**Kick-off: two-channel electric vacuum gripper for collaborative arms**

A public purchasing body is tendering for grippers for the collaborative arms in its hospital stores and pharmacies, where they pick medicine cartons and lift boxes. The rooms have no compressed air, so the gripper has to make its own vacuum on the arm. We plan 1,500 a year. Price weighs heavily in the award: aim for a production cost under €500.

**What it must do**
- Hold 15 kg with larger cups or the customer's own tooling, and 1 kg as supplied, with small soft cups for uneven carton tops. Both at 1.5 g, with the load on the tool axis.
- Grip and release two groups of cups separately.
- Reach 80% vacuum and move 12 L/min of free air.
- Keep its grip on a tight surface for 10 s after the supply fails.
- Land all supplied cups on a carton top 90 mm square.

**Limits**
- 130 mm from changer face to cup lips, 110 mm square in plan, 1.25 kg complete.
- 24 V and 36 W from the arm.
- IP54, two shifts a day, rooms up to 40 °C.
- Cups and whatever catches dust are changed on site with hand tools, with the pump and electronics left closed.

**What it fits**
- The quick changers already on the arms. The tool's face is 63 mm across. The robot side hooks under a 4 mm cross pin, 28 mm off the axis and 5 mm below the face. It latches into grooves 1.5 mm wide, 3.5 to 5 mm below the face, in both sides of a 19 mm rib. Four spring contacts bring 24 V and RS-485.
- Tooling the hospitals own: four M6 screws on a 72 mm square, and air at four G1/8 ports on a 35 mm square, two ports to a channel.

Processes and suppliers are open.

# The design

**What the numbers ask**

15 kg at 1.5 g is 15 × 9.81 × 1.5 = 221 N, or 55 N on each of four screws. As supplied, 1 kg needs 15 N. Flow and vacuum size the pump, and the 130 mm height decides how it lies. The 36 W cover motor, valves and logic together.

**Choices that shape the tool**

| Question | Taken | Set aside | Why |
|---|---|---|---|
| Pump heads | two opposed diaphragms | one of twice the area | 70 N on a 2 mm crank is 0.14 N m; the motor peaks at 0.1 |
| Pump position | lying | standing | 28 (cups, plate) + 15.5 (floor, manifold) + 66.5 (pump) + 25.5 (bridge, changer) = 135.5 mm, over 130 |
| Valves per channel | two, normally closed | one three-way | at rest it either vents the load or ties the channel to the pump, so B's suction would also grip on A |
| Load path | metal posts inside a plastic cover | load-bearing metal hood | a second 100 mm block to mill works against the €500 |

**A pump 37 mm high**

Each diaphragm works between an 18 mm disc and a 29 mm bore. The mean diameter is 23.5 mm, so the area is 434 mm². With a 4 mm stroke it sweeps about 1.74 cm³. Two heads at 3,800 rpm sweep 2 × 1.74 × 3,800 = 13.2 L/min, so 12 L/min needs 91% filling.

Dead room limits the vacuum. I estimate 0.37 cm³ of it against 1.49 cm³ swept under vacuum: 1 − 0.37/1.86 = 80%. That leaves no margin, so the chamber follows disc and diaphragm closely.

At 80% vacuum a rod pulls 434 mm² × 0.081 MPa = 35 N.

- **Torque:** 35 N × 2 mm = 0.07 N m, against 0.1 peak. If 35 N lasted through both suction strokes, the mean would be 2 × 35 × 4/(2π) = 45 N mm, against 50 rated. Friction comes on top and has to be measured.
- **Bearings:** an overhung crank would load the motor's front bearing with more than the full 35 N, and it allows 25 N. The shaft therefore runs through the crankcase into a 624 tail bearing. The nearer rod then puts 35 × 22.25/42 = 19 N on the motor.

**Holding on when the power goes**

A grip valve joins each channel to the pump and a release valve joins it to the silencer. Springs shut both, so a dead supply leaves the cups sealed. A duckbill check valve in each channel stops one filling the other. All four solenoid valves are the same type.

The manifold carries the air in galleries 3 mm wide and 1.5 mm deep, milled into its underside and closed by one moulded gasket. The only hoses are two short sensor tubes.

**Seven cups and a plate that turns**

Seven 15 mm cups pull 7 × 177 mm² × 0.08 MPa = 99 N in theory. That is 6.6 times the 15 N for 1 kg, but under half of 221 N, so 15 kg needs larger cups or tooling. Three 40 mm cups fit the plate, with the other ports plugged, and pull 3 × 1,257 mm² × 0.08 MPa = 302 N.

The adaptor plate has two air chambers. As fitted, each lies under one port of each channel, so all cups act together. A quarter turn gives each channel its own chamber, with four cups on one and three on the other. The exhaust leaves through the middle of the base and runs between the two chamber seals to the plate's edge, away from the electronics.

Flat-backed tooling can't lie on the bare base: the port rims stand 1.5 mm proud, and the exhaust would be shut in. For such tooling a spacer plate in the box takes the adaptor plate's place. It is 83 mm square and 2.5 mm thick, so 1 mm stays free over the rims.

- **Air:** four 22 mm holes on the 35 mm square each hold a 15 × 3 mm O-ring round a rim. Housing and tooling squeeze it from 3 to 2.5 mm, 17%, and its 7.1 mm² fit the 3.5 × 2.5 = 8.8 mm² beside the rim. The tooling's back must be flat for 22 mm round each port.
- **Exhaust:** a 14 mm hole under the silencer opens into a 6 mm slot that runs to one edge.
- **Screws:** four 6.5 mm holes on the 72 mm square pass them. With 5 to 7 mm of thread in the housing, a screw must be 7.5 to 9.5 mm longer than the tooling is thick under its head. The box has four M6 each of 14, 16, 18 and 20 mm, for 4.5 to 12.5 mm; thicker tooling needs longer ones by the same rule.

**Carrying 15 kg past the cover**

The load runs from housing through four posts to the bridge and the changer. Each post is a 9 mm aluminium sleeve with an M4 screw through it. At 2 N m the screw clamps with 2/(0.2 × 0.004) = 2.5 kN, far above 55 N, and puts 53 MPa in the sleeve, 64 MPa on its chamfered ends and 85 MPa under the screw's head.

The bridge is weakest at its M6 holes: 55 N × 26 mm / (5 × 10²/6 mm³) = 17 MPa. A centred load hangs on the latch grooves: 110 N on 6 × 1.2 mm is 15 MPa, and the 2.8 mm wall behind takes 110/(6 × 2.8) + 110 × 2/(6 × 2.8²/6) = 35 MPa. All are low for 6061-T6.

**Pieces and how they are made**

| Piece | Material | Process and what it asks |
|---|---|---|
| Housing, manifold, changer, bridge, adaptor plate, crankcase | 6061-T6 | milled; corners take a cutter's radius |
| Port inserts | stainless 303 | turned, hexagon milled |
| Load posts, clamp discs, cup fittings | 6061-T6 | turned |
| Crank | 11SMnPb30 | turned eccentrically, counterweight milled |
| Rods, valve plates | PPS-GF40 | injection moulded, with draft |
| Pump heads, spacer plate | 5052-H32 | laser-cut, left flat |
| Diaphragms, flap sheets | EPDM | compression moulded |
| Manifold gasket, plate seals | NBR | compression moulded |
| Cups, seal ring | silicone | compression moulded |
| Cover | PC-ABS | injection moulded, all sides drawing one way |
| Cover and contact gaskets | foam | die-cut |
| Control and contact boards | FR4 | etched, reflowed |

I mill the housing rather than cast it. Its seats, threads and ledges need milling anyway, and machining can open pores in a casting that must hold vacuum.

The main bought parts are the 36 mm brushless motor, valves, bearings, pressure sensors, filters, silencer, O-rings and screws. Screws in metal inside the body come with a dry nylon patch, because liquid locker can crack the PC-ABS close by.

**Heat, dust and splashes**

The pump is bolted to the manifold metal to metal. Five 7 mm feet pass its heat into the housing and also set the gasket's squeeze. A foam band seals under the cover and a silicone ring over it. A breather patch keeps the inside at outside pressure, which the sensors use as reference.

**Leads**

Four leads drop from the contact board into the bridge's 18 mm bore, loop there so that the changer can be lifted to unplug them, and pass over the hub's edge down to the control board. Nine go to the motor and two to each valve, all on plugs. Each sensor tube is 4 × 2 mm silicone, thick enough not to flatten.

**Assembly and service**

1. Fit the silencer with its retaining ring, the filters and the inserts to the housing.
2. Build the pump on the bench, bolt it to the manifold from below, then lower both onto the gasket.
3. Stand the posts in their seats and bolt the bridge down through them, with the control board under it.
4. Push on the tubes and the motor and valve plugs; add foam band, cover and ring. Connect the supply plug through the cover's opening, then bolt the changer down.
5. Screw on the adaptor plate, fittings and cups, and test for leaks.

Cups pull off by hand. For a filter, take off four plate screws and unscrew the port insert. The silencer also filters the release air, and pressed in it couldn't be changed on site. So it slides in with 0.05 mm of play, finer than its 80 micron pores, and a 14 mm retaining ring holds it. Circlip pliers take the ring out once the plate is off.

**Check against the brief**

| Target | Verdict |
|---|---|
| 15 kg at 1.5 g on the axis | met by calculation for a straight pull, to be tested with the tool tilted; three 40 mm cups give 302 N against 221 N on a tight surface; highest stress worked is 85 MPa, from clamping the posts |
| 1 kg as supplied | met by calculation, 99 N against 15 N on a tight surface; leaky cartons are to be tested, and need 15 N/1,237 mm² = 12 kPa |
| Two separate groups | met with the plate turned; as fitted they are joined |
| 80% vacuum, 12 L/min | vacuum likely missed: the opening pressures of flaps and duckbill come off the estimated 80%, so the valve plate's dead room must shrink; flow to be tested |
| 10 s grip after supply loss | to be tested, against a permitted leak still to be worked out from the air ways' volume |
| Cups on a 90 mm square | met, 79 mm |
| 130 mm high, 110 mm square | met, 113.5 and 100 mm |
| 1.25 kg | met; my budget was 990 g, but the pieces add up to an estimated 1.1 kg |
| 24 V, 36 W | not shown yet: 1.45 A × 24 V = 35 W with the pump at its cut-off; that leaves 0.05 A, 4% of the cut-off, whose tolerance has to be worked out and tested |
| IP54; two shifts at 40 °C | to be tested; first the pump's heat and the life of bearings, diaphragms and flaps have to be worked out, for a duty cycle to be asked of the buyer |
| Service with the body closed | met for cups, port filters and silencer; open for the breather patch, which sits under the changer and must become reachable from outside |
| Changer and tooling interfaces | changer met on the sizes given; flat-backed tooling open until the spacer plate is drawn, 2.5 mm against rims of 1.5 mm |
| €500 | not costed, which must be done for 1,500 a year before release; moulded cover, laser-cut heads and one valve type serve it |

The model shows the gripper as supplied, with the adaptor plate on, so it doesn't have the spacer plate, its O-rings or its screws yet.

Thin spots, and what they ask:
- The wall behind each latch groove is 2.8 mm. Its 35 MPa is for a centred load; a tilted one has to be worked out.
- The manifold's screw holes are 6.5 mm deep in a 9 mm floor; with the drill's run-out and point, about 1 mm is left. The drawing must limit the drill to 8 mm, point included.
- Over the centre cup's air way, 0.8 mm is left above the port and 0.85 mm under the seal groove. The depth tolerances and the seal's push on it are still to be settled.

design.py (build123d, millimetres) builds the pieces and their assembly, and ends with product, the parts list, where each made piece names the folder of its shop programs. Its other words: bodies: what moves as one, the first standing still; joins: how the copies of a body hold; joints: a tree, each at 0 in the pose drawn; after: joints that move first; stops: copies that meet at the end of a range; loops: pins that close a linkage; cables: drawn only; order: each copy with the way it comes from, and how far; show: about six seconds of the product at work; stands: false if it is held, hung or bolted down; mounted: what a wall, door or bench holds; comes_out: pulls right out; along: threaded on before the wire is fixed; bends: pressed aside as the other moves; part_of: the larger machine; in_place: wound, tied or threaded where it sits; limbs: a latch, tab or flap that bends as part of its piece; carries: the load of its use; yearly: how many are made in a year; spec: the ratings, loads, sizes and flows of such a product; turn: leaves its place by turning; drives: what moves each axis; tools: tool points with their payload. Part 1 of 3:

FILE: design.py
"""Two-channel electric vacuum gripper with its adaptor plate and seven 15 mm bellows cups."""
import functools
import math

from build123d import *


# Threads (major diameter, pitch), clearance holes and countersinks
M2, M2_5, M3, M4, M6 = (2, 0.4), (2.5, 0.45), (3, 0.5), (4, 0.7), (6, 1)
G1_8 = (9.73, 0.907)  # ISO 228 G1/8
M13 = (13, 0.75)
CLEAR = {M2: 2.2, M2_5: 2.7, M3: 3.4, M4: 4.5, M6: 6.5}
SINK = {M3: 6.72}  # ISO 10642
DOWEL_D, DOWEL_FIT, DOWEL_SLIP, DOWEL_DEPTH = 3, 2.98, 3.05, 4.5
LEAD_IN = 0.3
RUBBER_T, BEAD_W, BEAD_R = 0.8, 1.2, 0.4  # web and sealing beads of the moulded gasket and flap sheets, 50 Shore A

# Cups and their fittings
CUP_H, CUP_LIP_D, CUP_FOLD_D, CUP_WAIST_D, CUP_NECK_D, CUP_BORE = 16.3, 15, 14.8, 8, 15.5, 6
COLLAR_D, COLLAR_H = 14, 1.7
NIPPLE_D, NIPPLE_NECK_D, NIPPLE_H, NIPPLE_NECK_H = 10.5, 8.5, 6, 2.5
NIPPLE_TIP_D, NIPPLE_LEAD, CUP_MOUTH = 7.5, 25, 0.5  # a cone of 25 degrees enters the cup's chamfered mouth
FITTING_STUD_H, FITTING_BORE, FITTING_KEY, FITTING_CHAMFER = 6, 3.1, 3, 0.7
GLAND_D, GLAND_ROOT_D, GLAND_H, GLAND_W = 10.6, 8.2, 2.4, 1.8  # room of the 8 x 1.5 O-ring
GLAND_MOUTH_D, GLAND_LEAD = 11.3, 20  # lead-in of 20 degrees as in ISO 3601-2
NIPPLE_CONE_H = (NIPPLE_D - NIPPLE_TIP_D) / 2 / math.tan(math.radians(NIPPLE_LEAD))
GLAND_LEAD_H = (GLAND_MOUTH_D - GLAND_D) / 2 / math.tan(math.radians(GLAND_LEAD))

# Adaptor plate
PLATE_W, PLATE_T, PLATE_R, PLATE_EDGE_R = 83, 10, 5.5, 3
EAR_T, EAR_R = 5, 6.5
SCREW_SQUARE = 72
PORT_FAR, PORT_NEAR = 31.5, 12
FOUR_PORTS = [(0, 0), (PORT_NEAR, PORT_FAR), (PORT_FAR, 0), (PORT_NEAR, -PORT_FAR)]
THREE_PORTS = [(-PORT_NEAR, PORT_FAR), (-PORT_FAR, 0), (-PORT_NEAR, -PORT_FAR)]
CUP_PORTS = FOUR_PORTS + THREE_PORTS
CHAMBER_DEPTH, CHAMBER_INNER, CHAMBER_HALF, CHAMBER_SLANT, CHAMBER_R = 4, 7.4, 28, 31.9, 8
SLANT = 30
HUMP_R, HUMP_X, LOBE_D, NECK_W, PORT_WALL_R = 20, 9.1, 12.7, 5, 6
TUNNEL_D, TUNNEL_H, TUNNEL_PATH = 16, 2, [(18.5, 8), (12.7, 0), (18.5, -8)]  # from the centre port's lobe under the seal to its chamber
CENTRE_PORT_DEPTH, G1_8_DRILL = 9.2, 8.8
SEAL_HALF, SEAL_SLANT, SEAL_R, SEAL_LAND = 38.2, 34, 6.7, 2.2
SEAL_CORD, SEAL_GROOVE_W, SEAL_GROOVE_DEPTH = 1.5, 2, 1.15
LIGHTENING_SLANT, LIGHTENING_HALF, LIGHTENING_R = 36.1, 39.5, 3
NOTCH_W, NOTCH_DEPTH = 6, 0.7
NOTCH_INNER, NOTCH_R = 5.5, 2.2  # the notches are the ends of two exhaust channels
LINE_W, LINE_DEPTH, LINE_GAP = 0.6, 0.28, 9.5

# Housing: one side profile runs round a square core
CORE_W, HOUSING_H = 80, 51
SKIRT_R, SKIRT_H, WAIST_R, SHOULDER_R = 3, 14, 30, 10
BODY_W = CORE_W + 2 * SHOULDER_R
FLOOR_T, LEDGE_H = 9, 31
ROOM_STEPS = [(FLOOR_T, 81), (24, 85), (28, 88), (LEDGE_H, 90), (35, 92), (40, 94)]  # height and width
SUMPS, SUMP_FLOOR = [((29.5, 0), 21.6, 12), ((-4.5, 32.9), 30, 14.8), ((-4.5, -32.9), 30, 14.8)], 3  # centre and size; they lighten the floor
SUMP_R = 5.3
ROOM_R, MOUTH_R, MOUTH_W = 6.5, 7, ROOM_STEPS[-1][1]
PORT_SQUARE = 35
PLATE_TAP_DEPTH, FLOOR_TAP_DEPTH, PORT_TAP_DEPTH = 7.5, 6.5, 6
DASH_L, DASH_W, DASH_DEPTH = 8.5, 1, 0.2
SILENCER_D, SILENCER_T, SILENCER_RECESS, SILENCER_CHAMFER, SILENCER_PLAY = 14, 3, 2, 0.3, 0.05
SILENCER_CLIP_D, SILENCER_CLIP_BORE, SILENCER_CLIP_T, SILENCER_CLIP_GROOVE_W = 14.6, 11.4, 1, 1.1  # DIN 472, drawn without the eyes for the pliers
PLENUM_D, PLENUM_H, AIR_HOLE_D = 12, 1.5, 6
INSERT_AF, INSERT_D, INSERT_RIM = 14, 15, 1.5
INSERT_SEAT_H, INSERT_THREAD_L, INSERT_NOSE_D, INSERT_BORE, INSERT_SEAT_D = 8, 5, 11.8, 8.8, 12.25
INSERT_RELIEF_D, INSERT_RELIEF_W, INSERT_GLAND_D = 12, 1.3, 13.6  # room of the 12 x 1 O-ring
INSERT_MOUTH_D = INSERT_AF  # the O-ring's lead-in, which the insert's hexagon covers
INSERT_LEAD_H = (INSERT_MOUTH_D - INSERT_GLAND_D) / 2 / math.tan(math.radians(GLAND_LEAD))
FILTER_D, FILTER_T = 12, 1
FILTER_RING_BORE, FILTER_RING_FITTED = 10, 0.8  # a 10 x 1 O-ring, squeezed 20%, presses the filter on the insert's nose and seals its rim
INSERT_L = INSERT_SEAT_H - FILTER_RING_FITTED - FILTER_T
POST_SQUARE, POST_D, POST_PLAY, POST_SEAT, POST_BOSS_R, POST_TAP_DEPTH = 72, 9, 0.05, 1, 5.5, 9.5

# Cover: height, half width, half diagonal, and the angle by which each side bulges
COVER_ROWS = [(0, 50, None, 0), (4, 49.7, 66, 1), (8, 48.5, 63.8, 4), (11.3, 46.6, 59.7, 9),
              (14.1, 44, 53.8, 16), (16.7, 40.4, 45.7, 25), (19.5, 35.5, 35.5, 35)]
COVER_ROOM_ROWS = [(0, 47.5, None, 0), (3.5, 47.2, 63.5, 1), (7, 46.2, 61.3, 4), (9.8, 44.6, 57.4, 9),
                   (12.3, 42.2, 51.3, 16), (14.7, 38.9, 43.6, 25), (17, 35, 35, 35)]
COVER_H, COVER_WALL = COVER_ROWS[-1][0], 2.5
RIB_PITCH, RIB_T, RIB_W, RIB_DROP = 56, 1.2, 2.5, 5  # ribs that centre the cover
BAND_H, BAND_FREE_H, BAND_W = 2, 3, (BODY_W - 0.3, MOUTH_W - 0.4)
RING_D, RING_TOP_D, RING_H = 71, 69, 2
RING_WEB, RING_WEB_FREE = 1, 1.2
GATE_R, GATE_GROOVE_W, GATE_GROOVE_FLOOR_W, GATE_GROOVE_DEPTH = 33.2, 3, 1.8, 0.7  # a groove under the ring clears the vestige of the cover's gate

# Tool side of the quick changer
CHANGER_D, CHANGER_FLOOR, CHANGER_H, CHANGER_CHAMFER = 63, 3.3, 12, 0.4
BOLT_CIRCLE = 50  # the four M6 of ISO 9409-1-50-4-M6, without its pilot and pin
BOLT_SEAT_H, BOLT_SEAT_D = 1.5, 10.5
BAY_W, SPINE_W, BAY_R = 21.5, 19, 2.5
RELIEF_X, RELIEF_W, RELIEF_R = 12.2, 12.3, 5
FORK_W, FORK_GAP, FORK_X, FORK_ROOT_X = 22, 12, 29.5, 19
LUG_R, LUG_BEVEL_X = 0.8, 17.5
LIP_X, UNDERCUT_X, UNDERCUT_H = -25.5, -24, 5
NOSE_X, NOSE_W, NOSE_H, TONGUE_X, TONGUE_H = -33.3, 15, 11.2, -38.5, 8.2
HINGE_X, HINGE_H, HINGE_D, HINGE_FIT, HINGE_L = -28, 7, 4, 3.98, 24
LATCH_H, LATCH_W, LATCH_DEPTH, LATCH_RUN, SLOT_CUTTER_D = 7, 1.5, 1.2, 6, 12
SPIGOT_D, SPIGOT_H = 61, COVER_WALL + RING_WEB  # it backs the whole head of each bolt
CONTACT_L, CONTACT_W, CONTACT_R, CONTACT_DEPTH, CONTACT_SCREW_X = 30, 10.6, 2.5, 3.4, 12
CONTACT_PLAY, CONTACT_TAP_DEPTH = 0.4, 5
WINDOW_L, WINDOW_W, WIRE_WAY_W, HOLLOW_H = 11, 6, 12, 1.5
CONTACT_GASKET_L, CONTACT_GASKET_T, CONTACT_GASKET_FITTED = 18, 1.5, 1
BREATHER, BREATHER_D, BREATHER_T, BREATHER_HOLE_D = (0, 20), 8, 0.3, 2  # keeps the sensors' reference at the outside pressure

# Bridge between posts and changer
ARM_W, ARM_ROOT_R, HUB_D, HUB_BORE, HUB_PILOT, HUB_PLAY = 11, 6.5, 24, 18, 1.5, 0.08
ARM_STEPS = [(POST_SQUARE / math.sqrt(2) + ARM_W / 2, 1.5), (46, 6), (32.5, 10)]  # reach and thickness
BRIDGE_H, TIP_T = ARM_STEPS[-1][1], ARM_STEPS[0][1]
PAD_H = 3
CLOCK_PIN = (-12, 12)

# Manifold and valves
MANIFOLD_HALF = [(-40, 29), (-29.5, 29), (-29.5, 40), (-20.5, 40), (-20.5, 25), (11, 25), (11, 40), (29.5, 40), (29.5, 29), (40, 29), (40, 6.5), (18.5, 6.5)]
MANIFOLD_T, MANIFOLD_R = 5, 4.4
GASKET_H, GASKET_FITTED, GASKET_MARGIN, FOOT_D = 2, 1.5, 0.5, 7  # the beads are squeezed 0.5 of 2: 17 to 32% at a moulding's +-0.2
GALLERY_W, GALLERY_DEPTH, GALLERY_BEVEL = 3, 1.5, 3
MANIFOLD_SCREWS = [(-34.5, 0), (-25, 35.5), (-25, -35.5), (35.5, 24), (35.5, -24)]
GRIP_VALVE, RELEASE_VALVE, VALVE_PORT_PITCH, VALVE_SCREWS = (-34.5, 14.5), (24, 29.5), 6.8, (-8, 11.5)
VALVE_W, VALVE_FLANGE, VALVE_H, VALVE_SEAT, VALVE_STROKE, VALVE_BORE = 11, 5.5, 26, 2, 0.8, 2.5
PLUNGER_D, PLUNGER_L = 6, 14
CHECK_D, CHECK_SEAT_D, CHECK_SEAT_H, PORT_SEAT_D, PORT_SEAT_H = 4, 6.4, 1, 5.2, 0.8
VENT_X, SENSOR_TAP = 29, (15, 36.5)

# Twin diaphragm pump, about the point where crank axis (x) and rod axis (y) cross
PUMP_X = -4.5
CASE_X, CASE_L, CASE_H, CASE_BORE = (-22, 22.5), 38, 37, 29
HATCH_W, HATCH_Z = 21, 10.5
CASE_SCREWS, CASE_DOWELS, CASE_DOWEL_L = [(8, 10.5), (-8, 10.5), (-8, -10.5), (8, -10.5)], [(-12.5, 6), (12.5, -6)], 14
HEAD_SCREW_SQUARE, HEAD_TAP_DEPTH = 29, 7
TRANSFER_X, TRANSFER_D, DROP_Y = 18.4, 3, 10  # suction at -x, exhaust at +x
PEGS, SHEET_PEGS, PEG_D, PEG_HOLE_D, PEG_H = [(-19.5, 11), (19.5, 11)], [(-10, 5), (16.5, 5)], 2, 2.2, 2.8
MOTOR_D, MOTOR_L, MOTOR_PILOT_H, MOTOR_PCD, MOTOR_SEAT_D, MOTOR_SEAT_H = 36, 22, 2, 28, 6, 3.5
MOTOR_SCREWS = [(MOTOR_PCD / 2 * math.cos(math.radians(a)), MOTOR_PCD / 2 * math.sin(math.radians(a))) for a in (30, 150, 270)]
SHAFT_D, SHAFT_SHOULDER_D, SHAFT_L, SHAFT_FLAT, SHAFT_FLAT_L = 4, 5, 46.5, 1.5, 5
TAIL_D, TAIL_RACE, TAIL_W, LINE_BORE, SLEEVE_D = 13, 6.9, 5, 13.02, 6  # bearing 624, in one bore with the motor's pilot
E_CLIP_D, E_CLIP_GROOVE_D, E_CLIP_T, E_CLIP_GROOVE_W = 7, 3.2, 0.6, 0.65  # DIN 6799 3.2
THROW, ROD_L = 2, 19.1
BEARING_BORE, BEARING_RACE, BEARING_D, BEARING_W, SPACER_T = 10, 11.6, 15, 4, 1.5  # bearing 6700
CLIP_D, CLIP_GROOVE_D, CLIP_T, CLIP_GROOVE_W = 11.5, 9.5, 0.8, 0.85
WEB_D, WEB_T, WEB_BEVEL, WEB_TOP, WEB_TOP_W, CRANK_SHOULDER_H = 23.5, 6, 4, 4, 8, 0.75
CRANK_PIN_D, CRANK_PIN_L, SET_SCREW_Z = 10.005, 11.75, 3.5  # the pin is 10 k5
EYE_D, EYE_BORE, ROD_NECK_D, ROD_SPIGOT_D, ROD_PILOT_D, ROD_PILOT_DEPTH = 19, 15.04, 6.5, 9, 2.6, 7.3  # the bearing is bonded in its eye
EYE_GAP, EYE_LIP_D = 0.3, 13.8
CLAMP_D, CROWN_EASE, DISC_EASE = 10, 0.3, 0.15  # the hub is squeezed at its middle, and eased toward the web that flexes
DISC_D, DISC_LAND_D, DISC_T, DISC_TOP_D, DISC_EDGE, DISC_SINK_D, DISC_BORE = 18, 16, 2, 9, (0.5, 0.9), 5.6, 3.2
DIAPHRAGM_T = 0.9  # web of 70 Shore A
DIAPHRAGM_HUB_T, DIAPHRAGM_HUB_FITTED, RIM_R, RIM_H, RIM_FITTED, RIM_PLAY = 1.5, 1.2, 16.2, 2, 1.5, (0.1, 0.7)
FOLD_X, FOLD_R, FOLD_RISE = (DISC_D + CASE_BORE) / 4, 2.2, 2.1  # the convolution: nearly a half round, so that it keeps its shape against the vacuum
CHAMBER_GAP, CHAMBER_FOLD = 0.3, (10.85, -0.1, 4.1)  # the arc over the convolution at the top of the stroke: its centre and radius
VALVE_PLATE_X, VALVE_PLATE_BASE, VALVE_PLATE_T, VALVE_PLATE_DOME = (-23.5, 23), 3.6, 7, (17, 9)
HEAD_X, HEAD_W, HEAD_END_W, HEAD_T, HEAD_R = (-23, 22), CASE_H - 0.2, 16, 3, 3
STOP_D, STOP_RIB_W, CORING, CORING_D, CORING_H = 7.2, 2, [(-20, 5.7), (20, 5.7)], 3, 2.6
FLAP_PORT_X, FLAP_W, FLAP_ROOT, FLAP_SLOT, FLAP_LIFT = 8, 4.6, 4, 0.7, 7.5  # the lift is in degrees
FLAP_BEAD_H, FLAP_FITTED, FLAP_SHEET_Y = 2.2, 1.7, 7
FLAP_SEATS, FLAP_RUN = {"inlet": (-TRANSFER_X, 0), "outlet": (FLAP_PORT_X, 0)}, TRANSFER_X - FLAP_PORT_X

# Boards and their plugs (JST PH)
BOARD_W, BOARD_T, BOARD_CORNER, BOARD_SCREW_SQUARE, BOARD_HOLE_D = 68, 1.6, 6, 55, 3.2
TAB_W, TAB_REACH, TAB_R = 15, 44.5, 1.5
WAY_PITCH, SOCKET_H, SOCKET_DEPTH, PLUG_L, PLUG_SEAT = 2, 5, 6.5, 6.5, 1.5
SOCKET_X, VALVE_SOCKET_Y, SUPPLY_SOCKET_Y = 26.7, 10, -19
SENSOR_X, SENSOR_W, SENSOR_H, SENSOR_PORT_L, SENSOR_PORT_PITCH = -8.5, 12, 6, 6.5, 4
BARB_D, BARB_HEX_H, BARB_L, TUBE_D, TUBE_BORE, TUBE_BEND = 2.8, 2.5, 5, 4, 2, 10
LEAD_D = 1

# Heights over the cup lips
Z_PLATE = CUP_H + COLLAR_H
Z_BASE = Z_PLATE + PLATE_T
Z_FLOOR = Z_BASE + FLOOR_T
Z_MANIFOLD = Z_FLOOR + GASKET_FITTED
Z_VALVE = Z_MANIFOLD + MANIFOLD_T
Z_PUMP = Z_VALVE + CASE_H / 2
Z_POST = Z_BASE + LEDGE_H - POST_SEAT
Z_RIM = Z_BASE + HOUSING_H
Z_COVER = Z_RIM + BAND_H
Z_RING = Z_COVER + COVER_H
Z_CHANGER = Z_RING + RING_WEB
Z_BRIDGE = Z_CHANGER - SPIGOT_H - BRIDGE_H
Z_BOARD = Z_BRIDGE - PAD_H - BOARD_T
Z_SOCKET = Z_BOARD + BOARD_T + SOCKET_H / 2
Z_NOZZLE = Z_BOARD + BOARD_T + SENSOR_H / 2
Z_CONTACT = Z_CHANGER + CHANGER_H - CONTACT_DEPTH
POST_L = Z_BRIDGE - PAD_H + POST_SEAT - Z_POST
ROD_TILT = math.degrees(math.asin(THROW / ROD_L))

UP = (Align.CENTER, Align.CENTER, Align.MIN)
DOWN = (Align.CENTER, Align.CENTER, Align.MAX)
RIGHT = (Align.MIN, Align.CENTER)
CUT = Mode.SUBTRACT
FLIP = Rot(180, 0, 0)


def square(side):
    """The corners of a centred square."""
    return [(x * side / 2, y * side / 2) for x, y in ((1, 1), (-1, 1), (-1, -1), (1, -1))]


def pair(x, y):
    """A point of channel A, toward -y, and its twin of channel B."""
    return [(x, -y), (x, y)]


def level(z):
    return Plane.XY.offset(z)


def at(points, z):
    return Locations(*[(x, y, z) for x, y in points])


def half_section(*points):
    """The sketch (radius, height) of a round piece."""
    with BuildSketch(Plane.XZ, mode=Mode.PRIVATE) as section:
        Polygon(*points, align=None)
    return section.sketch


def gland_section():
    """The seat of a fitting's O-ring, with its lead-in."""
    return half_section((0, 0), (GLAND_MOUTH_D / 2, 0), (GLAND_D / 2, GLAND_LEAD_H), (GLAND_D / 2, GLAND_H), (0, GLAND_H))


def on_slant(distance, y):
    """The point at y on a slanted chamber edge that passes the centre at this distance."""
    return (distance - abs(y) * math.sin(math.radians(SLANT))) / math.cos(math.radians(SLANT)), y


# ---------------------------------------------------------------- housing

def housing_profile():
    """Edge radius, skirt, hollow waist and round shoulder, measured out from the core."""
    lean = 2 * math.atan((SHOULDER_R - SKIRT_R) / (HOUSING_H - SKIRT_H))
    turn = (SKIRT_R + WAIST_R * (1 - math.cos(lean)), SKIRT_H + WAIST_R * math.sin(lean))
    with BuildSketch(mode=Mode.PRIVATE) as profile:
        with BuildLine():
            RadiusArc((0, 0), (SKIRT_R, SKIRT_R), -SKIRT_R)
            Line((SKIRT_R, SKIRT_R), (SKIRT_R, SKIRT_H))
            waist = TangentArc((SKIRT_R, SKIRT_H), turn, tangent=(0, 1))
            TangentArc(turn, (SHOULDER_R, HOUSING_H), tangent=waist % 1)
            Polyline((SHOULDER_R, HOUSING_H), (0, HOUSING_H), (0, 0))
        make_face()
    return profile.sketch


def room_outline(height, width):
    """One step of the pocket; the three lowest leave a ledge for a load post in each corner."""
    with BuildSketch(mode=Mode.PRIVATE) as room:
        if height < LEDGE_H:
            Rectangle(width, width)
            with Locations(*square(POST_SQUARE - 2 * POST_BOSS_R + 20)):
                RectangleRounded(20, 20, 3, mode=CUT)
            fillet([v for v in room.vertices() if max(abs(v.X), abs(v.Y)) > width / 2 - 0.01], ROOM_R)
        else:
            RectangleRounded(width, width, MOUTH_R)
    return room.sketch


MANIFOLD_DOWELS = [(PUMP_X + x, y) for x, y in CASE_DOWELS]


def make_housing():
    side = Pos(CORE_W / 2, CORE_W / 2) * (Plane.XZ * housing_profile())
    with BuildPart() as housing:
        Box(CORE_W, CORE_W, HOUSING_H, align=UP)
        flank = extrude(side, CORE_W, dir=(0, -1, 0), mode=Mode.PRIVATE)
        corner = revolve(side, Axis((CORE_W / 2, CORE_W / 2, 0), (0, 0, 1)), 90, mode=Mode.PRIVATE)
        with PolarLocations(0, 4):
            add([flank, corner])
        for height, width in ROOM_STEPS:
            extrude(Pos(0, 0, height) * room_outline(height, width), HOUSING_H, mode=CUT)
        with BuildSketch(level(SUMP_FLOOR)):
            for centre, length, width in SUMPS:
                with Locations(centre):
                    RectangleRounded(length, width, SUMP_R)
        extrude(amount=FLOOR_T, mode=CUT)
        with at(square(PORT_SQUARE), 0):  # port seats
            Cylinder(INSERT_GLAND_D / 2, INSERT_RELIEF_W, align=UP, mode=CUT)
            Cone(INSERT_MOUTH_D / 2, INSERT_GLAND_D / 2, INSERT_LEAD_H, align=UP, mode=CUT)
            Cylinder(M13[0] / 2, PORT_TAP_DEPTH, align=UP, mode=CUT)
            Cylinder(INSERT_SEAT_D / 2, INSERT_SEAT_H, align=UP, mode=CUT)
            Cylinder(AIR_HOLE_D / 2, FLOOR_T, align=UP, mode=CUT)
        Cylinder(SILENCER_D / 2, SILENCER_RECESS + SILENCER_T, align=UP, mode=CUT)  # exhaust
        with at([(0, 0)], SILENCER_RECESS):  # the retaining ring's groove
            Cylinder(SILENCER_CLIP_D / 2, SILENCER_CLIP_GROOVE_W, align=DOWN, mode=CUT)
        Cone(SILENCER_D / 2 + SILENCER_CHAMFER, SILENCER_D / 2, SILENCER_CHAMFER, align=UP, mode=CUT)
        Cylinder(PLENUM_D / 2, SILENCER_RECESS + SILENCER_T + PLENUM_H, align=UP, mode=CUT)
        Cylinder(AIR_HOLE_D / 2, FLOOR_T, align=UP, mode=CUT)
        with at(square(SCREW_SQUARE), 0):
            Cylinder(M6[0] / 2, PLATE_TAP_DEPTH, align=UP, mode=CUT)
        with BuildSketch():  # a dash between the ports of each channel
            with GridLocations(0, PORT_SQUARE, 1, 2):
                SlotOverall(DASH_L, DASH_W)
        extrude(amount=DASH_DEPTH, mode=CUT)
        with at(MANIFOLD_SCREWS, FLOOR_T):
            Cylinder(M3[0] / 2, FLOOR_TAP_DEPTH, align=DOWN, mode=CUT)
        with at(MANIFOLD_DOWELS, FLOOR_T):
            Cylinder(DOWEL_SLIP / 2, DOWEL_DEPTH, align=DOWN, mode=CUT)
        with at(square(POST_SQUARE), LEDGE_H):
            Cylinder(POST_D / 2, POST_SEAT, align=DOWN, mode=CUT)
            Cylinder(M4[0] / 2, POST_SEAT + POST_TAP_DEPTH, align=DOWN, mode=CUT)
    return housing.part


def insert_rim():
    with BuildSketch(mode=Mode.PRIVATE) as rim:
        RegularPolygon(INSERT_AF / 2, 6, major_radius=False, rotation=30)
        Circle(INSERT_D / 2, mode=Mode.INTERSECT)
    return rim.sketch


def make_port_insert():
    with BuildPart() as insert:
        extrude(insert_rim(), -INSERT_RIM)
        revolve(half_section((0, 0), (INSERT_RELIEF_D / 2, 0), (INSERT_RELIEF_D / 2, INSERT_RELIEF_W), (M13[0] / 2, INSERT_RELIEF_W),
                             (M13[0] / 2, INSERT_THREAD_L - 0.6), (INSERT_NOSE_D / 2, INSERT_THREAD_L),
                             (INSERT_NOSE_D / 2, INSERT_L - LEAD_IN), (INSERT_NOSE_D / 2 - LEAD_IN, INSERT_L), (0, INSERT_L)), Axis.Z)
        with Locations((0, 0, -INSERT_RIM)):
            Cylinder(G1_8[0] / 2, INSERT_RIM + INSERT_L, align=UP, mode=CUT)  # G1/8 port
        revolve(Pos(0, 0, -INSERT_RIM) * gland_section(), Axis.Z, mode=CUT)  # for a fitting used without the plate
    return insert.part


def make_load_post():
    """A sleeve that a steel screw holds in compression; it sits in a bore at each end."""
    with BuildPart() as post:
        Cylinder((POST_D - POST_PLAY) / 2, POST_L, align=UP)
        chamfer(post.edges().filter_by(GeomType.CIRCLE), LEAD_IN)
        Hole(CLEAR[M4] / 2)
    return post.part


# ---------------------------------------------------------------- adaptor plate and cups

def pad_outline():
    """The plate's lower half, with a recess for a screw head in each corner."""
    with BuildSketch(mode=Mode.PRIVATE) as pad:
        Rectangle(PLATE_W, PLATE_W)
        with Locations(*square(SCREW_SQUARE - 2 * EAR_R + 30)):
            RectangleRounded(30, 30, EAR_R, mode=CUT)
        fillet([v for v in pad.vertices() if max(abs(v.X), abs(v.Y)) > PLATE_W / 2 - 0.01], PLATE_EDGE_R + 0.1)  # the corner-rounding cutter's radius
    return pad.sketch


def chamber_outline():
    """Two lobed air chambers, each with three ports; the centre port joins the one toward +x."""
    with BuildSketch(mode=Mode.PRIVATE) as lobe:
        Polygon((CHAMBER_INNER, -CHAMBER_HALF), *[on_slant(CHAMBER_SLANT, y) for y in (-CHAMBER_HALF, 0, CHAMBER_HALF)], (CHAMBER_INNER, CHAMBER_HALF), align=None)
        fillet([v for v in lobe.vertices() if abs(v.Y) > 1], CHAMBER_R)
        with Locations((PORT_FAR, 0)):
            Circle(PORT_WALL_R, mode=CUT)
        fillet(lobe.vertices().group_by(Axis.X)[-1], LIGHTENING_R)
        SlotCenterPoint((PORT_FAR - 4, 0), (PORT_FAR, 0), NECK_W)
        for side in (1, -1):
            SlotCenterPoint((PORT_NEAR + 1, side * (PORT_FAR - 4)), (PORT_NEAR, side * PORT_FAR), NECK_W)
        with Locations((-HUMP_X, 0)):
            Circle(HUMP_R, mode=CUT)
    with BuildSketch(mode=Mode.PRIVATE) as chambers:
        with PolarLocations(0, 2):
            add(lobe.sketch)
    return chambers.sketch


def tunnel_outline():
    """The centre port's lobe and its neck, undercut so that the silencer above them stays outside both seals."""
    with BuildSketch(mode=Mode.PRIVATE) as tunnel:
        Circle(LOBE_D / 2)
        for a, b in zip(TUNNEL_PATH, TUNNEL_PATH[1:]):
            SlotCenterPoint((Vector(a) + Vector(b)) / 2, b, TUNNEL_D)
    return tunnel.sketch


def lightening_outline():
    """The four pockets between the seal and the corner screws."""
    with BuildSketch(mode=Mode.PRIVATE) as pockets:
        Rectangle(2 * LIGHTENING_HALF, 2 * LIGHTENING_HALF)
        edge = [on_slant(LIGHTENING_SLANT, y) for y in (-PLATE_W / 2, 0, PLATE_W / 2)]
        Polygon(*edge, *[(-x, -y) for x, y in edge], align=None, mode=CUT)
        with Locations(*square(SCREW_SQUARE - 2 * (EAR_R + 1) + 30)):
            RectangleRounded(30, 30, EAR_R + 1, mode=CUT)
        faces = [f.fillet_2d(LIGHTENING_R, [v for v in f.vertices() if max(abs(v.X), abs(v.Y)) > LIGHTENING_HALF - 0.01]) for f in pockets.faces()]
    return Sketch(faces)


def seal_outline(width):
    """A band round the chamber toward +x."""
    inner = CHAMBER_INNER - SEAL_LAND
    with BuildSketch(mode=Mode.PRIVATE) as middle:
        Polygon((inner, -SEAL_HALF), *[on_slant(SEAL_SLANT, y) for y in (-SEAL_HALF, 0, SEAL_HALF)], (inner, SEAL_HALF), align=None)
        with Locations((-HUMP_X, 0)):
            Circle(HUMP_R - SEAL_LAND, mode=CUT)
        fillet([v for v in middle.vertices() if v.X > PORT_NEAR or abs(v.X - inner) < 0.01], SEAL_R)
    with BuildSketch(mode=Mode.PRIVATE) as band:
        offset(middle.sketch, width / 2)
        offset(middle.sketch, -width / 2, mode=CUT)
    return band.sketch


def notch_outline():
    """Two channels between the seals lead the exhaust from the silencer's recess to the plate's edge."""
    with BuildSketch(mode=Mode.PRIVATE) as notches:
        with PolarLocations(NOTCH_INNER, 2, 90):
            RectangleRounded(PLATE_W / 2 - NOTCH_INNER + NOTCH_W / 2, NOTCH_W, NOTCH_R, align=RIGHT)
    return notches.sketch


def port_lines():
    """The ends of the engraved lines that show which ports share a chamber."""
    lines = []
    for ports in (FOUR_PORTS, THREE_PORTS):
        for a, b in zip(ports, ports[1:] + ports[:1]):
            gap = (Vector(b) - Vector(a)).normalized() * LINE_GAP
            lines.append((Vector(a) + gap, Vector(b) - gap))
    return lines


def make_adaptor_plate():
    with BuildPart() as plate:
        extrude(pad_outline(), PLATE_T - EAR_T)
        fillet(plate.edges().group_by(Axis.Z)[0], PLATE_EDGE_R)
        with BuildSketch(level(PLATE_T)):
            RectangleRounded(PLATE_W, PLATE_W, PLATE_R)
            with Locations(*square(SCREW_SQUARE)):
                Circle(CLEAR[M6] / 2, mode=CUT)
        extrude(amount=-EAR_T)
        groove = seal_outline(SEAL_GROOVE_W)
        for outline, depth in ((chamber_outline(), CHAMBER_DEPTH), (lightening_outline(), CHAMBER_DEPTH), (notch_outline(), NOTCH_DEPTH),
                               (groove, SEAL_GROOVE_DEPTH), (Rot(0, 0, 180) * groove, SEAL_GROOVE_DEPTH)):
            extrude(Pos(0, 0, PLATE_T) * outline, depth, dir=(0, 0, -1), mode=CUT)
        extrude(Pos(0, 0, PLATE_T - CHAMBER_DEPTH) * tunnel_outline(), TUNNEL_H, dir=(0, 0, 1), mode=CUT)
        with at(CUP_PORTS[1:], 0):  # G1/8 ports
            Cylinder(G1_8[0] / 2, PLATE_T, align=UP, mode=CUT)
        Cylinder(G1_8[0] / 2, PLATE_T - CHAMBER_DEPTH, align=UP, mode=CUT)
        Cylinder(G1_8_DRILL / 2, CENTRE_PORT_DEPTH, align=UP, mode=CUT)
        gland = revolve(gland_section(), Axis.Z, mode=Mode.PRIVATE)
        with at(CUP_PORTS, 0):
            add(gland, mode=CUT)
        with BuildSketch():
            for a, b in port_lines():
                SlotCenterPoint((a + b) / 2, b, LINE_W)
        extrude(amount=LINE_DEPTH, taper=45, mode=CUT)
    return plate.part


def make_plate_seal():
    with BuildPart() as seal:
        extrude(seal_outline(SEAL_CORD), SEAL_CORD, dir=(0, 0, 1))
        fillet(seal.edges().group_by(Axis.Z)[0] + seal.edges().group_by(Axis.Z)[-1], 0.6)
    return seal.part


def make_cup_fitting():
    neck, tip, edge, land = -COLLAR_H - NIPPLE_NECK_H, -COLLAR_H - NIPPLE_H, FITTING_CHAMFER, GLAND_H - GLAND_W
    with BuildPart() as fitting:
        revolve(half_section((FITTING_BORE / 2, tip), (NIPPLE_TIP_D / 2, tip), (NIPPLE_D / 2, tip + NIPPLE_CONE_H), (NIPPLE_D / 2, neck), (NIPPLE_NECK_D / 2, neck),
                             (NIPPLE_NECK_D / 2, -COLLAR_H), (COLLAR_D / 2, -COLLAR_H), (COLLAR_D / 2, 0), (G1_8[0] / 2, 0), (G1_8[0] / 2, land),
                             (GLAND_ROOT_D / 2, land), (GLAND_ROOT_D / 2, GLAND_H), (G1_8[0] / 2, GLAND_H), (G1_8[0] / 2, FITTING_STUD_H - edge),
                             (G1_8[0] / 2 - edge, FITTING_STUD_H), (FITTING_BORE / 2, FITTING_STUD_H)), Axis.Z)  # G1/8 stud
        with BuildSketch(level(tip)):  # the key bears on the whole length, for 2 N m
            RegularPolygon(FITTING_KEY / 2, 6, major_radius=False)
        extrude(amount=FITTING_STUD_H - tip, mode=CUT)
    return fitting.part


def cup_inside():
    """The cup's inner wall (radius, height), from the lip through the fold to the socket that grips the nipple."""
    seat, bead, socket, mouth = CUP_H - NIPPLE_H, CUP_H - NIPPLE_NECK_H, NIPPLE_D / 2 - 0.1, NIPPLE_NECK_D / 2 - 0.1
    return [(CUP_LIP_D / 2 - 0.6, 0), (CUP_BORE / 2, 2.2), (CUP_BORE / 2, 3.2), (CUP_FOLD_D / 2 - 1.4, 5), (CUP_FOLD_D / 2 - 1.4, 5.6), (CUP_BORE / 2, 7.9),
            (CUP_BORE / 2, seat), (NIPPLE_TIP_D / 2 - 0.1, seat), (socket, seat + NIPPLE_CONE_H), (socket, bead), (mouth, bead), (mouth, CUP_H - CUP_MOUTH),
            (mouth + CUP_MOUTH, CUP_H)]


def make_suction_cup():
    with BuildPart() as cup:
        with BuildSketch(Plane.XZ) as section:
            Polygon((CUP_LIP_D / 2, 0), (CUP_LIP_D / 2, 0.5), (CUP_WAIST_D / 2 - 0.3, 2.7), (CUP_FOLD_D / 2 + 0.4, 5.25), (CUP_WAIST_D / 2 - 0.3, 8.3),
                    (CUP_NECK_D / 2, 9.7), (CUP_NECK_D / 2, CUP_H), *cup_inside()[::-1], align=None)
            for height, radius in ((2.7, 0.4), (5.25, 0.5), (8.3, 0.3), (9.7, 1)):
                fillet([v for v in section.vertices() if abs(v.Y - height) < 0.01], radius)
            fillet(section.vertices().group_by(Axis.Y)[-1].sort_by(Axis.X)[-1], 0.5)
        revolve(axis=Axis.Z)
    return cup.part


# ---------------------------------------------------------------- cover and changer

def pillow(height, half, diagonal, bulge):
    """A section of the cover: four bulging sides and four corners, all tangent arcs."""
    bulge = math.radians(bulge)
    centre = (diagonal - half) / (math.sqrt(2) - 1 - math.tan(bulge / 2)) if diagonal else CORE_W / 2
    radius = half - centre * (1 + math.tan(bulge / 2))
    x, y, middle = centre + radius * math.cos(bulge), centre + radius * math.sin(bulge), centre + radius / math.sqrt(2)
    side = Edge.make_three_point_arc((x, -y), (half, 0), (x, y)) if bulge else Edge.make_line((x, -y), (x, y))
    corner = Edge.make_three_point_arc((x, y), (middle, middle), (y, x))
    return Pos(0, 0, height) * Face(Wire([edge.rotate(Axis.Z, angle) for angle in range(0, 360, 90) for edge in (side, corner)]))


def dome(rows):
    return Solid.make_loft([pillow(*row).outer_wire() for row in rows])


def cover_ribs():
    """Eight ribs, whose feet stand 0.2 inside the housing's mouth."""
    outer = MOUTH_W / 2 - 0.2
    with BuildPart(mode=Mode.PRIVATE) as rib:
        with BuildSketch(level(-RIB_DROP)):
            with Locations((outer - RIB_W, 0)):
                Rectangle(2 * RIB_W, RIB_T, align=RIGHT)
        extrude(amount=RIB_DROP + COVER_H, taper=-0.6)
        with BuildSketch(Plane.XZ):
            Polygon((outer - 4, -RIB_DROP), (outer - 0.8, -RIB_DROP), (outer - 0.05, 1.5 - RIB_DROP), (outer, 0.5), (outer + 1.5, 0.5),
                    (outer + 0.5, 7.5), (outer - 4, 13.5), align=None)
        extrude(amount=2 * RIB_T, both=True, mode=Mode.INTERSECT)
    return [Rot(0, 0, angle) * Pos(0, y) * rib.part for angle in range(0, 360, 90) for y in (-RIB_PITCH / 2, RIB_PITCH / 2)]


def cover_opening():
    return Solid.make_cone(SPIGOT_D / 2 + 0.25, SPIGOT_D / 2 + 0.2, COVER_WALL, level(COVER_H - COVER_WALL))


def make_cover():
    ribs = cover_ribs()
    with BuildPart() as cover:
        add(dome(COVER_ROWS))
        add(dome(COVER_ROOM_ROWS), mode=CUT)
        add(ribs)
        add(cover_opening(), mode=CUT)
    return cover.part


def make_cover_gasket():
    with BuildPart() as gasket:
        with BuildSketch():
            for width, mode in zip(BAND_W, (Mode.ADD, CUT)):
                RectangleRounded(width, width, (width - CORE_W) / 2, mode=mode)
        extrude(amount=BAND_FREE_H)
    return gasket.part


def gate_groove():
    """It runs all round, outside the land that seals, so the ring goes on any way round."""
    with BuildPart(mode=Mode.PRIVATE) as groove:
        revolve(half_section((GATE_R - GATE_GROOVE_W / 2, 0), (GATE_R + GATE_GROOVE_W / 2, 0),
                             (GATE_R + GATE_GROOVE_FLOOR_W / 2, GATE_GROOVE_DEPTH), (GATE_R - GATE_GROOVE_FLOOR_W / 2, GATE_GROOVE_DEPTH)), Axis.Z)
    return groove.part


def make_seal_ring():
    groove = gate_groove()
    with BuildPart() as ring:
        revolve(half_section((SPIGOT_D / 2, 0), (RING_D / 2, 0), (RING_TOP_D / 2, RING_H), (CHANGER_D / 2, RING_H),
                             (CHANGER_D / 2, RING_WEB_FREE), (SPIGOT_D / 2, RING_WEB_FREE)), Axis.Z)
        add(groove, mode=CUT)
    return ring.part


def relief_outline():
    """Open seats of the two bolts beside the fork."""
    with BuildSketch(mode=Mode.PRIVATE) as reliefs:
        with Locations((RELIEF_X, (FORK_W + RELIEF_W) / 2), (RELIEF_X, -(FORK_W + RELIEF_W) / 2)):
            RectangleRounded(CHANGER_D / 2, RELIEF_W, RELIEF_R, align=RIGHT)
    return reliefs.sketch


def lug_outline():
    """Spine, two wide lugs, two narrow lugs and the fork."""
    with BuildSketch(mode=Mode.PRIVATE) as lugs:
        Circle(CHANGER_D / 2)
        with Locations((LIP_X, 0)):
            Rectangle(FORK_X - LIP_X, CHANGER_D, align=RIGHT, mode=Mode.INTERSECT)
        with GridLocations(0, SPINE_W + CHANGER_D, 1, 2):
            RectangleRounded(BAY_W, CHANGER_D, BAY_R, mode=CUT)
        add(relief_outline(), mode=CUT)
        with Locations((FORK_ROOT_X, 0)):
            SlotOverall(CHANGER_D / 2, FORK_GAP, align=RIGHT, mode=CUT)
        fillet([v for v in lugs.vertices() if math.hypot(v.X, v.Y) > CHANGER_D / 2 - 0.01 or v.X > FORK_X - 0.01], LUG_R)
    return lugs.sketch


def nose_outline(tip):
    with BuildSketch(mode=Mode.PRIVATE) as nose:
        with Locations((tip, 0)):
            Rectangle(LIP_X + 1 - tip, NOSE_W, align=RIGHT)
        fillet(nose.vertices().group_by(Axis.X)[0], LUG_R)
    return nose.sketch


def hollow_outline():
    """The pilot bore under the changer and the way for the supply leads."""
    with BuildSketch(mode=Mode.PRIVATE) as hollow:
        Circle(HUB_D / 2)
        RectangleRounded(WIRE_WAY_W, 3 - SUPPLY_SOCKET_Y, 3.5, align=(Align.CENTER, Align.MAX))
    return hollow.sketch


def contact_outline(play=0):
    """Round at one end only, so that the contact board goes into its seat one way."""
    with BuildSketch(mode=Mode.PRIVATE) as outline:
        SlotOverall(CONTACT_L + play, CONTACT_W + play)
        RectangleRounded((CONTACT_L + play) / 2, CONTACT_W + play, CONTACT_R, align=(Align.MAX, Align.CENTER))
    return outline.sketch


BOLTS = square(BOLT_CIRCLE / math.sqrt(2))
CONTACT_SCREWS = [(CONTACT_SCREW_X, 0), (-CONTACT_SCREW_X, 0)]


def make_changer():
    with BuildPart() as changer:
        extrude(lug_outline(), CHANGER_H, dir=(0, 0, 1))
        chamfer(changer.edges().group_by(Axis.Z)[-1], CHANGER_CHAMFER)
        Cylinder(CHANGER_D / 2, CHANGER_FLOOR, align=UP)
        Cylinder(SPIGOT_D / 2, SPIGOT_H, align=DOWN)
        chamfer(changer.edges().group_by(Axis.Z)[0], CHANGER_CHAMFER)
        extrude(Pos(0, 0, BOLT_SEAT_H) * relief_outline(), CHANGER_H, dir=(0, 0, 1), mode=CUT)
        for tip, height in ((NOSE_X, NOSE_H), (TONGUE_X, TONGUE_H)):
            extrude(Pos(0, 0, CHANGER_FLOOR) * nose_outline(tip), height - CHANGER_FLOOR, dir=(0, 0, 1))
        with BuildSketch(level(CHANGER_FLOOR)):  # room for the robot side's hooks
            with Locations(*[(UNDERCUT_X - SLOT_CUTTER_D / 2, side * (NOSE_W + CHANGER_D) / 2) for side in (1, -1)]):
                SlotOverall(CHANGER_D - 0.2, SLOT_CUTTER_D, rotation=90)
        extrude(amount=UNDERCUT_H, mode=CUT)
        with BuildSketch(level(LATCH_H)):  # latch grooves
            with GridLocations(0, SPINE_W - 2 * LATCH_DEPTH + SLOT_CUTTER_D, 1, 2):
                SlotCenterToCenter(LATCH_RUN, SLOT_CUTTER_D)
        extrude(amount=LATCH_W, mode=CUT)
        with BuildSketch(Plane.XZ.offset(CHANGER_D / 2), Plane.XZ.offset(-CHANGER_D / 2)):  # bevels on the narrow lugs
            Polygon((LUG_BEVEL_X - 1, CHANGER_H + 1), (LUG_BEVEL_X + 4, CHANGER_H - 4), (LUG_BEVEL_X + 4, CHANGER_H + 1), align=None)
        extrude(amount=RELIEF_W, both=True, mode=CUT)
        with at(BOLTS, CHANGER_H):
            Hole(CLEAR[M6] / 2)
        with at([p for p in BOLTS if p[0] < 0], BOLT_SEAT_H):
            Cylinder(BOLT_SEAT_D / 2, CHANGER_H, align=UP, mode=CUT)
        extrude(Pos(0, 0, HOLLOW_H) * hollow_outline(), CHANGER_H, dir=(0, 0, -1), mode=CUT)
        extrude(Pos(0, 0, CHANGER_H) * contact_outline(CONTACT_PLAY), CONTACT_DEPTH, dir=(0, 0, -1), mode=CUT)
        with BuildSketch(level(CHANGER_H - CONTACT_DEPTH)):
            RectangleRounded(CONTACT_GASKET_L + CONTACT_PLAY, CONTACT_W + CONTACT_PLAY, CONTACT_R)
        extrude(amount=-CONTACT_GASKET_FITTED, mode=CUT)
        with BuildSketch():
            RectangleRounded(WINDOW_L, WINDOW_W, CONTACT_R)
        extrude(amount=CHANGER_H, mode=CUT)
        with at(CONTACT_SCREWS, CHANGER_H - CONTACT_DEPTH):
            Cylinder(M2[0] / 2, CONTACT_TAP_DEPTH, align=DOWN, mode=CUT)
        with at([BREATHER], CHANGER_FLOOR):
            Hole(BREATHER_HOLE_D / 2)
        with at([CLOCK_PIN], -SPIGOT_H):
            Cylinder(DOWEL_SLIP / 2, DOWEL_DEPTH, align=UP, mode=CUT)
        with BuildSketch(Plane.XZ):
            with Locations((HINGE_X, HINGE_H)):
                Circle(HINGE_FIT / 2)
        extrude(amount=NOSE_W / 2 + 2, both=True, mode=CUT)
    return changer.part


def make_contact_gasket():
    with BuildPart() as gasket:
        with BuildSketch():
            RectangleRounded(CONTACT_GASKET_L, CONTACT_W, CONTACT_R)
            RectangleRounded(WINDOW_L, WINDOW_W, CONTACT_R, mode=CUT)
        extrude(amount=CONTACT_GASKET_T)
    return gasket.part


def arm_outline(reach):
    with BuildSketch(mode=Mode.PRIVATE) as arms:
        Circle(HUB_D / 2 + 1)
        for angle in (45, 135):
            SlotOverall(2 * reach, ARM_W, rotation=angle)
        fillet([v for v in arms.vertices() if math.hypot(v.X, v.Y) < HUB_D / 2 + 1.01 and abs(v.Y) > 0.01], ARM_ROOT_R)
    return arms.sketch


def bridge_pads():
    """Under each arm a pad runs from the board's screw to the post."""
    with BuildSketch(mode=Mode.PRIVATE) as pads:
        for screw, post in zip(square(BOARD_SCREW_SQUARE), square(POST_SQUARE)):
            SlotCenterPoint((Vector(screw) + Vector(post)) / 2, post, ARM_W)
    return pads.sketch


def make_bridge():
    with BuildPart() as bridge:
        for reach, thickness in ARM_STEPS:
            extrude(arm_outline(reach), thickness, dir=(0, 0, 1))
        Cylinder((HUB_D - HUB_PLAY) / 2, BRIDGE_H + HUB_PILOT, align=UP)  # the changer's pilot
        chamfer(bridge.edges().group_by(Axis.Z)[-1], LEAD_IN)
        extrude(bridge_pads(), PAD_H, dir=(0, 0, -1))
        with at(square(BOARD_SCREW_SQUARE), 0):
            Hole(M3[0] / 2)
        Hole(HUB_BORE / 2)
        with at(BOLTS, BRIDGE_H):
            Hole(M6[0] / 2)
        with at([CLOCK_PIN], BRIDGE_H):
            Hole(DOWEL_FIT / 2)
        with at(square(POST_SQUARE), -PAD_H):
            Cylinder(POST_D / 2, POST_SEAT, align=UP, mode=CUT)
            Hole(CLEAR[M4] / 2)
    return bridge.part


# ---------------------------------------------------------------- manifold

CHECK_PORTS, SENSOR_TAPS = pair(*GRIP_VALVE), pair(*SENSOR_TAP)
CHANNEL_PORTS = pair(GRIP_VALVE[0], GRIP_VALVE[1] + VALVE_PORT_PITCH)
RELEASE_PORTS, VENT_PORTS = pair(*RELEASE_VALVE), pair(RELEASE_VALVE[0], RELEASE_VALVE[1] - VALVE_PORT_PITCH)
VALVE_PORTS = CHANNEL_PORTS + RELEASE_PORTS + VENT_PORTS
VALVE_TAPS = [p for (x, y), way in ((GRIP_VALVE, 1), (RELEASE_VALVE, -1)) for reach in VALVE_SCREWS for p in pair(x, y + way * reach)]
SUCTION_PORTS, EXHAUST_PORTS = pair(PUMP_X - TRANSFER_X, DROP_Y), pair(PUMP_X + TRANSFER_X, DROP_Y)
PUMP_SCREWS = [(PUMP_X + x, y) for x, y in CASE_SCREWS]
AIR_HOLES = square(PORT_SQUARE) + [(0, 0)]

def galleries():
    """Centre lines. A channel runs from its grip valve over its two ports to its release valve and sensor.
    Both check valves lead to the pump's inlets; its outlets and the vents of both release valves lead to the silencer."""
    port, bevel = PORT_SQUARE / 2, GALLERY_BEVEL
    grip, check, release, vent, suction, exhaust = (ports[1] for ports in (CHANNEL_PORTS, CHECK_PORTS, RELEASE_PORTS, VENT_PORTS, SUCTION_PORTS, EXHAUST_PORTS))
    fork = (port, release[1] - bevel)
    half = [[grip, (-grip[1], grip[1]), (-port, port), (port, port), fork, (port + bevel, release[1]), release],
            [fork, (SENSOR_TAP[0], fork[1] + port - SENSOR_TAP[0]), SENSOR_TAP],
            [check, (check[0] + check[1] - DROP_Y, DROP_Y), suction],
            [vent, (VENT_X - bevel, vent[1]), (VENT_X, vent[1] - bevel), (VENT_X, DROP_Y + bevel), (VENT_X - bevel, DROP_Y), exhaust]]
    return [[(x, side * y) for x, y in line] for side in (-1, 1) for line in half] + [SUCTION_PORTS, EXHAUST_PORTS, [(exhaust[0], 0), (0, 0)]]


def gallery_outline(width):
    with BuildSketch(mode=Mode.PRIVATE) as outline:
        for line in galleries():
            for a, b in zip(line, line[1:]):
                SlotCenterPoint((Vector(a) + Vector(b)) / 2, b, width)
    return outline.sketch


def manifold_outline():
    with BuildSketch(mode=Mode.PRIVATE) as outline:
        Polygon(*[(x, -y) for x, y in MANIFOLD_HALF], *MANIFOLD_HALF[::-1], align=None)
        fillet(outline.vertices(), MANIFOLD_R)
    return outline.sketch


def make_manifold():
    with BuildPart() as manifold:
        extrude(manifold_outline(), MANIFOLD_T)
        with at(MANIFOLD_SCREWS, 0):  # feet that set the gasket's squeeze and lead the pump's heat into the housing
            Cylinder(FOOT_D / 2, GASKET_FITTED, align=DOWN)
        extrude(gallery_outline(GALLERY_W), GALLERY_DEPTH, dir=(0, 0, 1), mode=CUT)
        with at(CHECK_PORTS, MANIFOLD_T):
            CounterBoreHole(CHECK_D / 2, CHECK_SEAT_D / 2, CHECK_SEAT_H)
        for points, diameter in ((VALVE_PORTS, VALVE_BORE), (SUCTION_PORTS + EXHAUST_PORTS, TRANSFER_D)):
            with at(points, MANIFOLD_T):
                CounterBoreHole(diameter / 2, PORT_SEAT_D / 2, PORT_SEAT_H)
        for points, diameter in ((VALVE_TAPS, M2_5[0]), (SENSOR_TAPS, M3[0]), (MANIFOLD_DOWELS, DOWEL_FIT)):
            with at(points, MANIFOLD_T):
                Hole(diameter / 2)
        with at(MANIFOLD_SCREWS, MANIFOLD_T):
            CounterSinkHole(CLEAR[M3] / 2, SINK[M3] / 2, counter_sink_angle=90)
        with Locations(*[Pos(*p) * FLIP for p in PUMP_SCREWS]):
            CounterSinkHole(CLEAR[M3] / 2, SINK[M3] / 2, counter_sink_angle=90)
    return manifold.part


def gasket_cells(margin):
    """The galleries and the holes that they join, with a margin."""
    with BuildSketch(mode=Mode.PRIVATE) as cells:
        add(gallery_outline(GALLERY_W + 2 * margin))
        for points, diameter in ((AIR_HOLES, AIR_HOLE_D), (CHECK_PORTS, CHECK_D)):
            with Locations(*points):
                Circle(diameter / 2 + margin)
    return cells.sketch


def make_manifold_gasket():
    with BuildPart() as gasket:
        extrude(manifold_outline(), RUBBER_T)
        with BuildSketch():  # a bead round each gallery; beads that come close are one
            offset(gasket_cells(GASKET_MARGIN + 1.5 * BEAD_W), -BEAD_W / 2)
            add(gasket_cells(GASKET_MARGIN), mode=CUT)
        extrude(amount=GASKET_H)
        for points, diameter in ((AIR_HOLES, AIR_HOLE_D), (MANIFOLD_SCREWS, FOOT_D + 0.3), (MANIFOLD_DOWELS, DOWEL_D + 0.1)):
            with at(points, RUBBER_T):
                Hole(diameter / 2)
    return gasket.part


# ---------------------------------------------------------------- pump

HEAD_FACES = [Rot(angle, 0, 0) * Pos(0, 0, CASE_L / 2) for angle in (-90, 90)]
TRANSFERS = [(-TRANSFER_X, 0), (TRANSFER_X, 0)]
DROPS = [p for x, _ in TRANSFERS for p in pair(x, DROP_Y)]
TRANSFER_DEPTH = CASE_L / 2 - DROP_Y + TRANSFER_D / 2
CRANK_BACK = SPACER_T / 2 + BEARING_W + CRANK_SHOULDER_H + WEB_T
CRANK_L = WEB_T + CRANK_SHOULDER_H + CRANK_PIN_L
CLIP_Z = WEB_T + CRANK_SHOULDER_H + 2 * BEARING_W + SPACER_T
SLEEVE_L = CRANK_BACK - CRANK_L - CASE_X[0] - TAIL_W
H_HEAD = VALVE_PLATE_T + FLAP_FITTED


def make_crankcase():
    with BuildPart() as case:
        with BuildSketch():
            with Locations((CASE_X[0], 0)):
                Rectangle(CASE_X[1] - CASE_X[0], CASE_L, align=RIGHT)
        extrude(amount=CASE_H / 2, both=True)
        for plane, diameter in ((Plane.XZ, CASE_BORE), (Plane.YZ, LINE_BORE)):
            with BuildSketch(plane):
                Circle(diameter / 2)
            extrude(amount=CASE_L, both=True, mode=CUT)
        chamfer(case.edges().filter_by(GeomType.CIRCLE), LEAD_IN)
        with Locations((0, 0, HATCH_Z)):  # the hatch vents the case, and shows the crank and its set screw
            Box(2 * CASE_L, HATCH_W, CASE_H, align=UP, mode=CUT)
        for points, diameter, depth in ((square(HEAD_SCREW_SQUARE), M3[0], HEAD_TAP_DEPTH), (PEGS, PEG_HOLE_D, PEG_H), (TRANSFERS, TRANSFER_D, TRANSFER_DEPTH)):
            with Locations(*[face * Pos(*p) for face in HEAD_FACES for p in points]):
                Cylinder(diameter / 2, depth, align=DOWN, mode=CUT)
        with BuildSketch(Plane.XZ):  # the upper head screws' holes run out into the hatch
            with Locations(*square(HEAD_SCREW_SQUARE)[:2]):
                Circle(M3[0] / 2)
        extrude(amount=CASE_L, both=True, mode=CUT)
        for diameter, depth in ((CLEAR[M3], CASE_X[1] - CASE_X[0]), (MOTOR_SEAT_D, MOTOR_SEAT_H)):
            with BuildSketch(Plane.YZ.offset(CASE_X[0])):
                with Locations(*MOTOR_SCREWS):
                    Circle(diameter / 2)
            extrude(amount=depth, mode=CUT)
        for points, diameter, depth in ((DROPS, TRANSFER_D, CASE_H / 2), (CASE_SCREWS, M3[0], CASE_H / 2), (CASE_DOWELS, DOWEL_SLIP, DOWEL_DEPTH)):
            with at(points, -CASE_H / 2):
                Cylinder(diameter / 2, depth, align=UP, mode=CUT)
    return case.part


def web_outline():
    """Half a disc as the counterweight, and a hub that narrows toward the pin."""
    with BuildSketch(mode=Mode.PRIVATE) as web:
        with BuildLine():
            ThreePointArc((-WEB_D / 2, 0), (0, -WEB_D / 2), (WEB_D / 2, 0))
            Polyline((WEB_D / 2, 0), (WEB_TOP_W / 2, WEB_TOP), (-WEB_TOP_W / 2, WEB_TOP), (-WEB_D / 2, 0))
        make_face()
    return web.sketch


def make_crank():
    """An eccentric sleeve; the shaft runs right through it to the tail bearing."""
    with BuildPart() as crank:
        extrude(web_outline(), WEB_T, dir=(0, 0, 1))
        revolve(half_section((0, 0), (WEB_D / 2 - WEB_BEVEL, 0), (WEB_D / 2 + WEB_T - WEB_BEVEL, WEB_T), (0, WEB_T)), Axis.Z, mode=Mode.INTERSECT)  # clears the case's bore
        with Locations((0, THROW, WEB_T)):
            Cylinder(BEARING_RACE / 2, CRANK_SHOULDER_H, align=UP)
            Cylinder(CRANK_PIN_D / 2, CRANK_SHOULDER_H + CRANK_PIN_L, align=UP)
        chamfer(crank.edges().group_by(Axis.Z)[-1], LEAD_IN)
        with BuildSketch(level(CLIP_Z)):  # the snap ring's groove
            with Locations((0, THROW)):
                Circle(CLIP_D / 2)
                Circle(CLIP_GROOVE_D / 2, mode=CUT)
        extrude(amount=CLIP_GROOVE_W, mode=CUT)
        Hole(SHAFT_D / 2)
        Cone(SHAFT_D / 2 + LEAD_IN / 2, SHAFT_D / 2, LEAD_IN / 2, align=UP, mode=CUT)
        with BuildSketch(Plane.XZ):
            with Locations((0, SET_SCREW_Z)):
                Circle(M3[0] / 2)
        extrude(amount=WEB_D / 2, mode=CUT)
    return crank.part


def rod_stem():
    """Neck, crown and spigot of the rod, round its own axis y."""
    with BuildPart(mode=Mode.PRIVATE) as stem:
        with BuildSketch():
            Polygon((0, EYE_D / 2 + 0.6), (ROD_NECK_D / 2, EYE_D / 2 + 2), (ROD_NECK_D / 2, ROD_L - 3.2), (DISC_D / 2, ROD_L - 1.8),
                    (DISC_D / 2, ROD_L - DISC_EDGE[0]), (DISC_D / 2 - 0.6, ROD_L - CROWN_EASE), (CLAMP_D / 2, ROD_L), (ROD_SPIGOT_D / 2, ROD_L),
                    (ROD_SPIGOT_D / 2 - 0.1, ROD_L + DIAPHRAGM_HUB_FITTED), (0, ROD_L + DIAPHRAGM_HUB_FITTED), align=None)
        revolve(axis=Axis.Y)
    return stem.part


def make_rod(bore=EYE_BORE):
    stem = rod_stem()
    with BuildPart() as rod:
        with BuildSketch(level(EYE_GAP / 2)):
            Circle(EYE_D / 2)
        extrude(amount=BEARING_W + (SPACER_T - EYE_GAP) / 2, taper=1)
        with BuildSketch(level(EYE_GAP / 2)):  # shank
            Polygon((5, 6.5), (2, ROD_L - 2.2), (-2, ROD_L - 2.2), (-5, 6.5), align=None)
        extrude(amount=3.6, taper=1)
        add(stem)
        Hole(EYE_LIP_D / 2)
        with Locations((0, 0, SPACER_T / 2)):  # bearing seat; its lip lies captive between the two bearings
            Cylinder(bore / 2, BEARING_W, align=UP, mode=CUT)
        with BuildSketch():  # pilot hole of the thread-forming screw
            Polygon((0, ROD_L - ROD_PILOT_DEPTH), (ROD_PILOT_D / 2 - 0.05, ROD_L - ROD_PILOT_DEPTH), (ROD_PILOT_D / 2 + 0.05, ROD_L + 2), (0, ROD_L + 2), align=None)
        revolve(axis=Axis.Y, mode=CUT)
    return rod.part
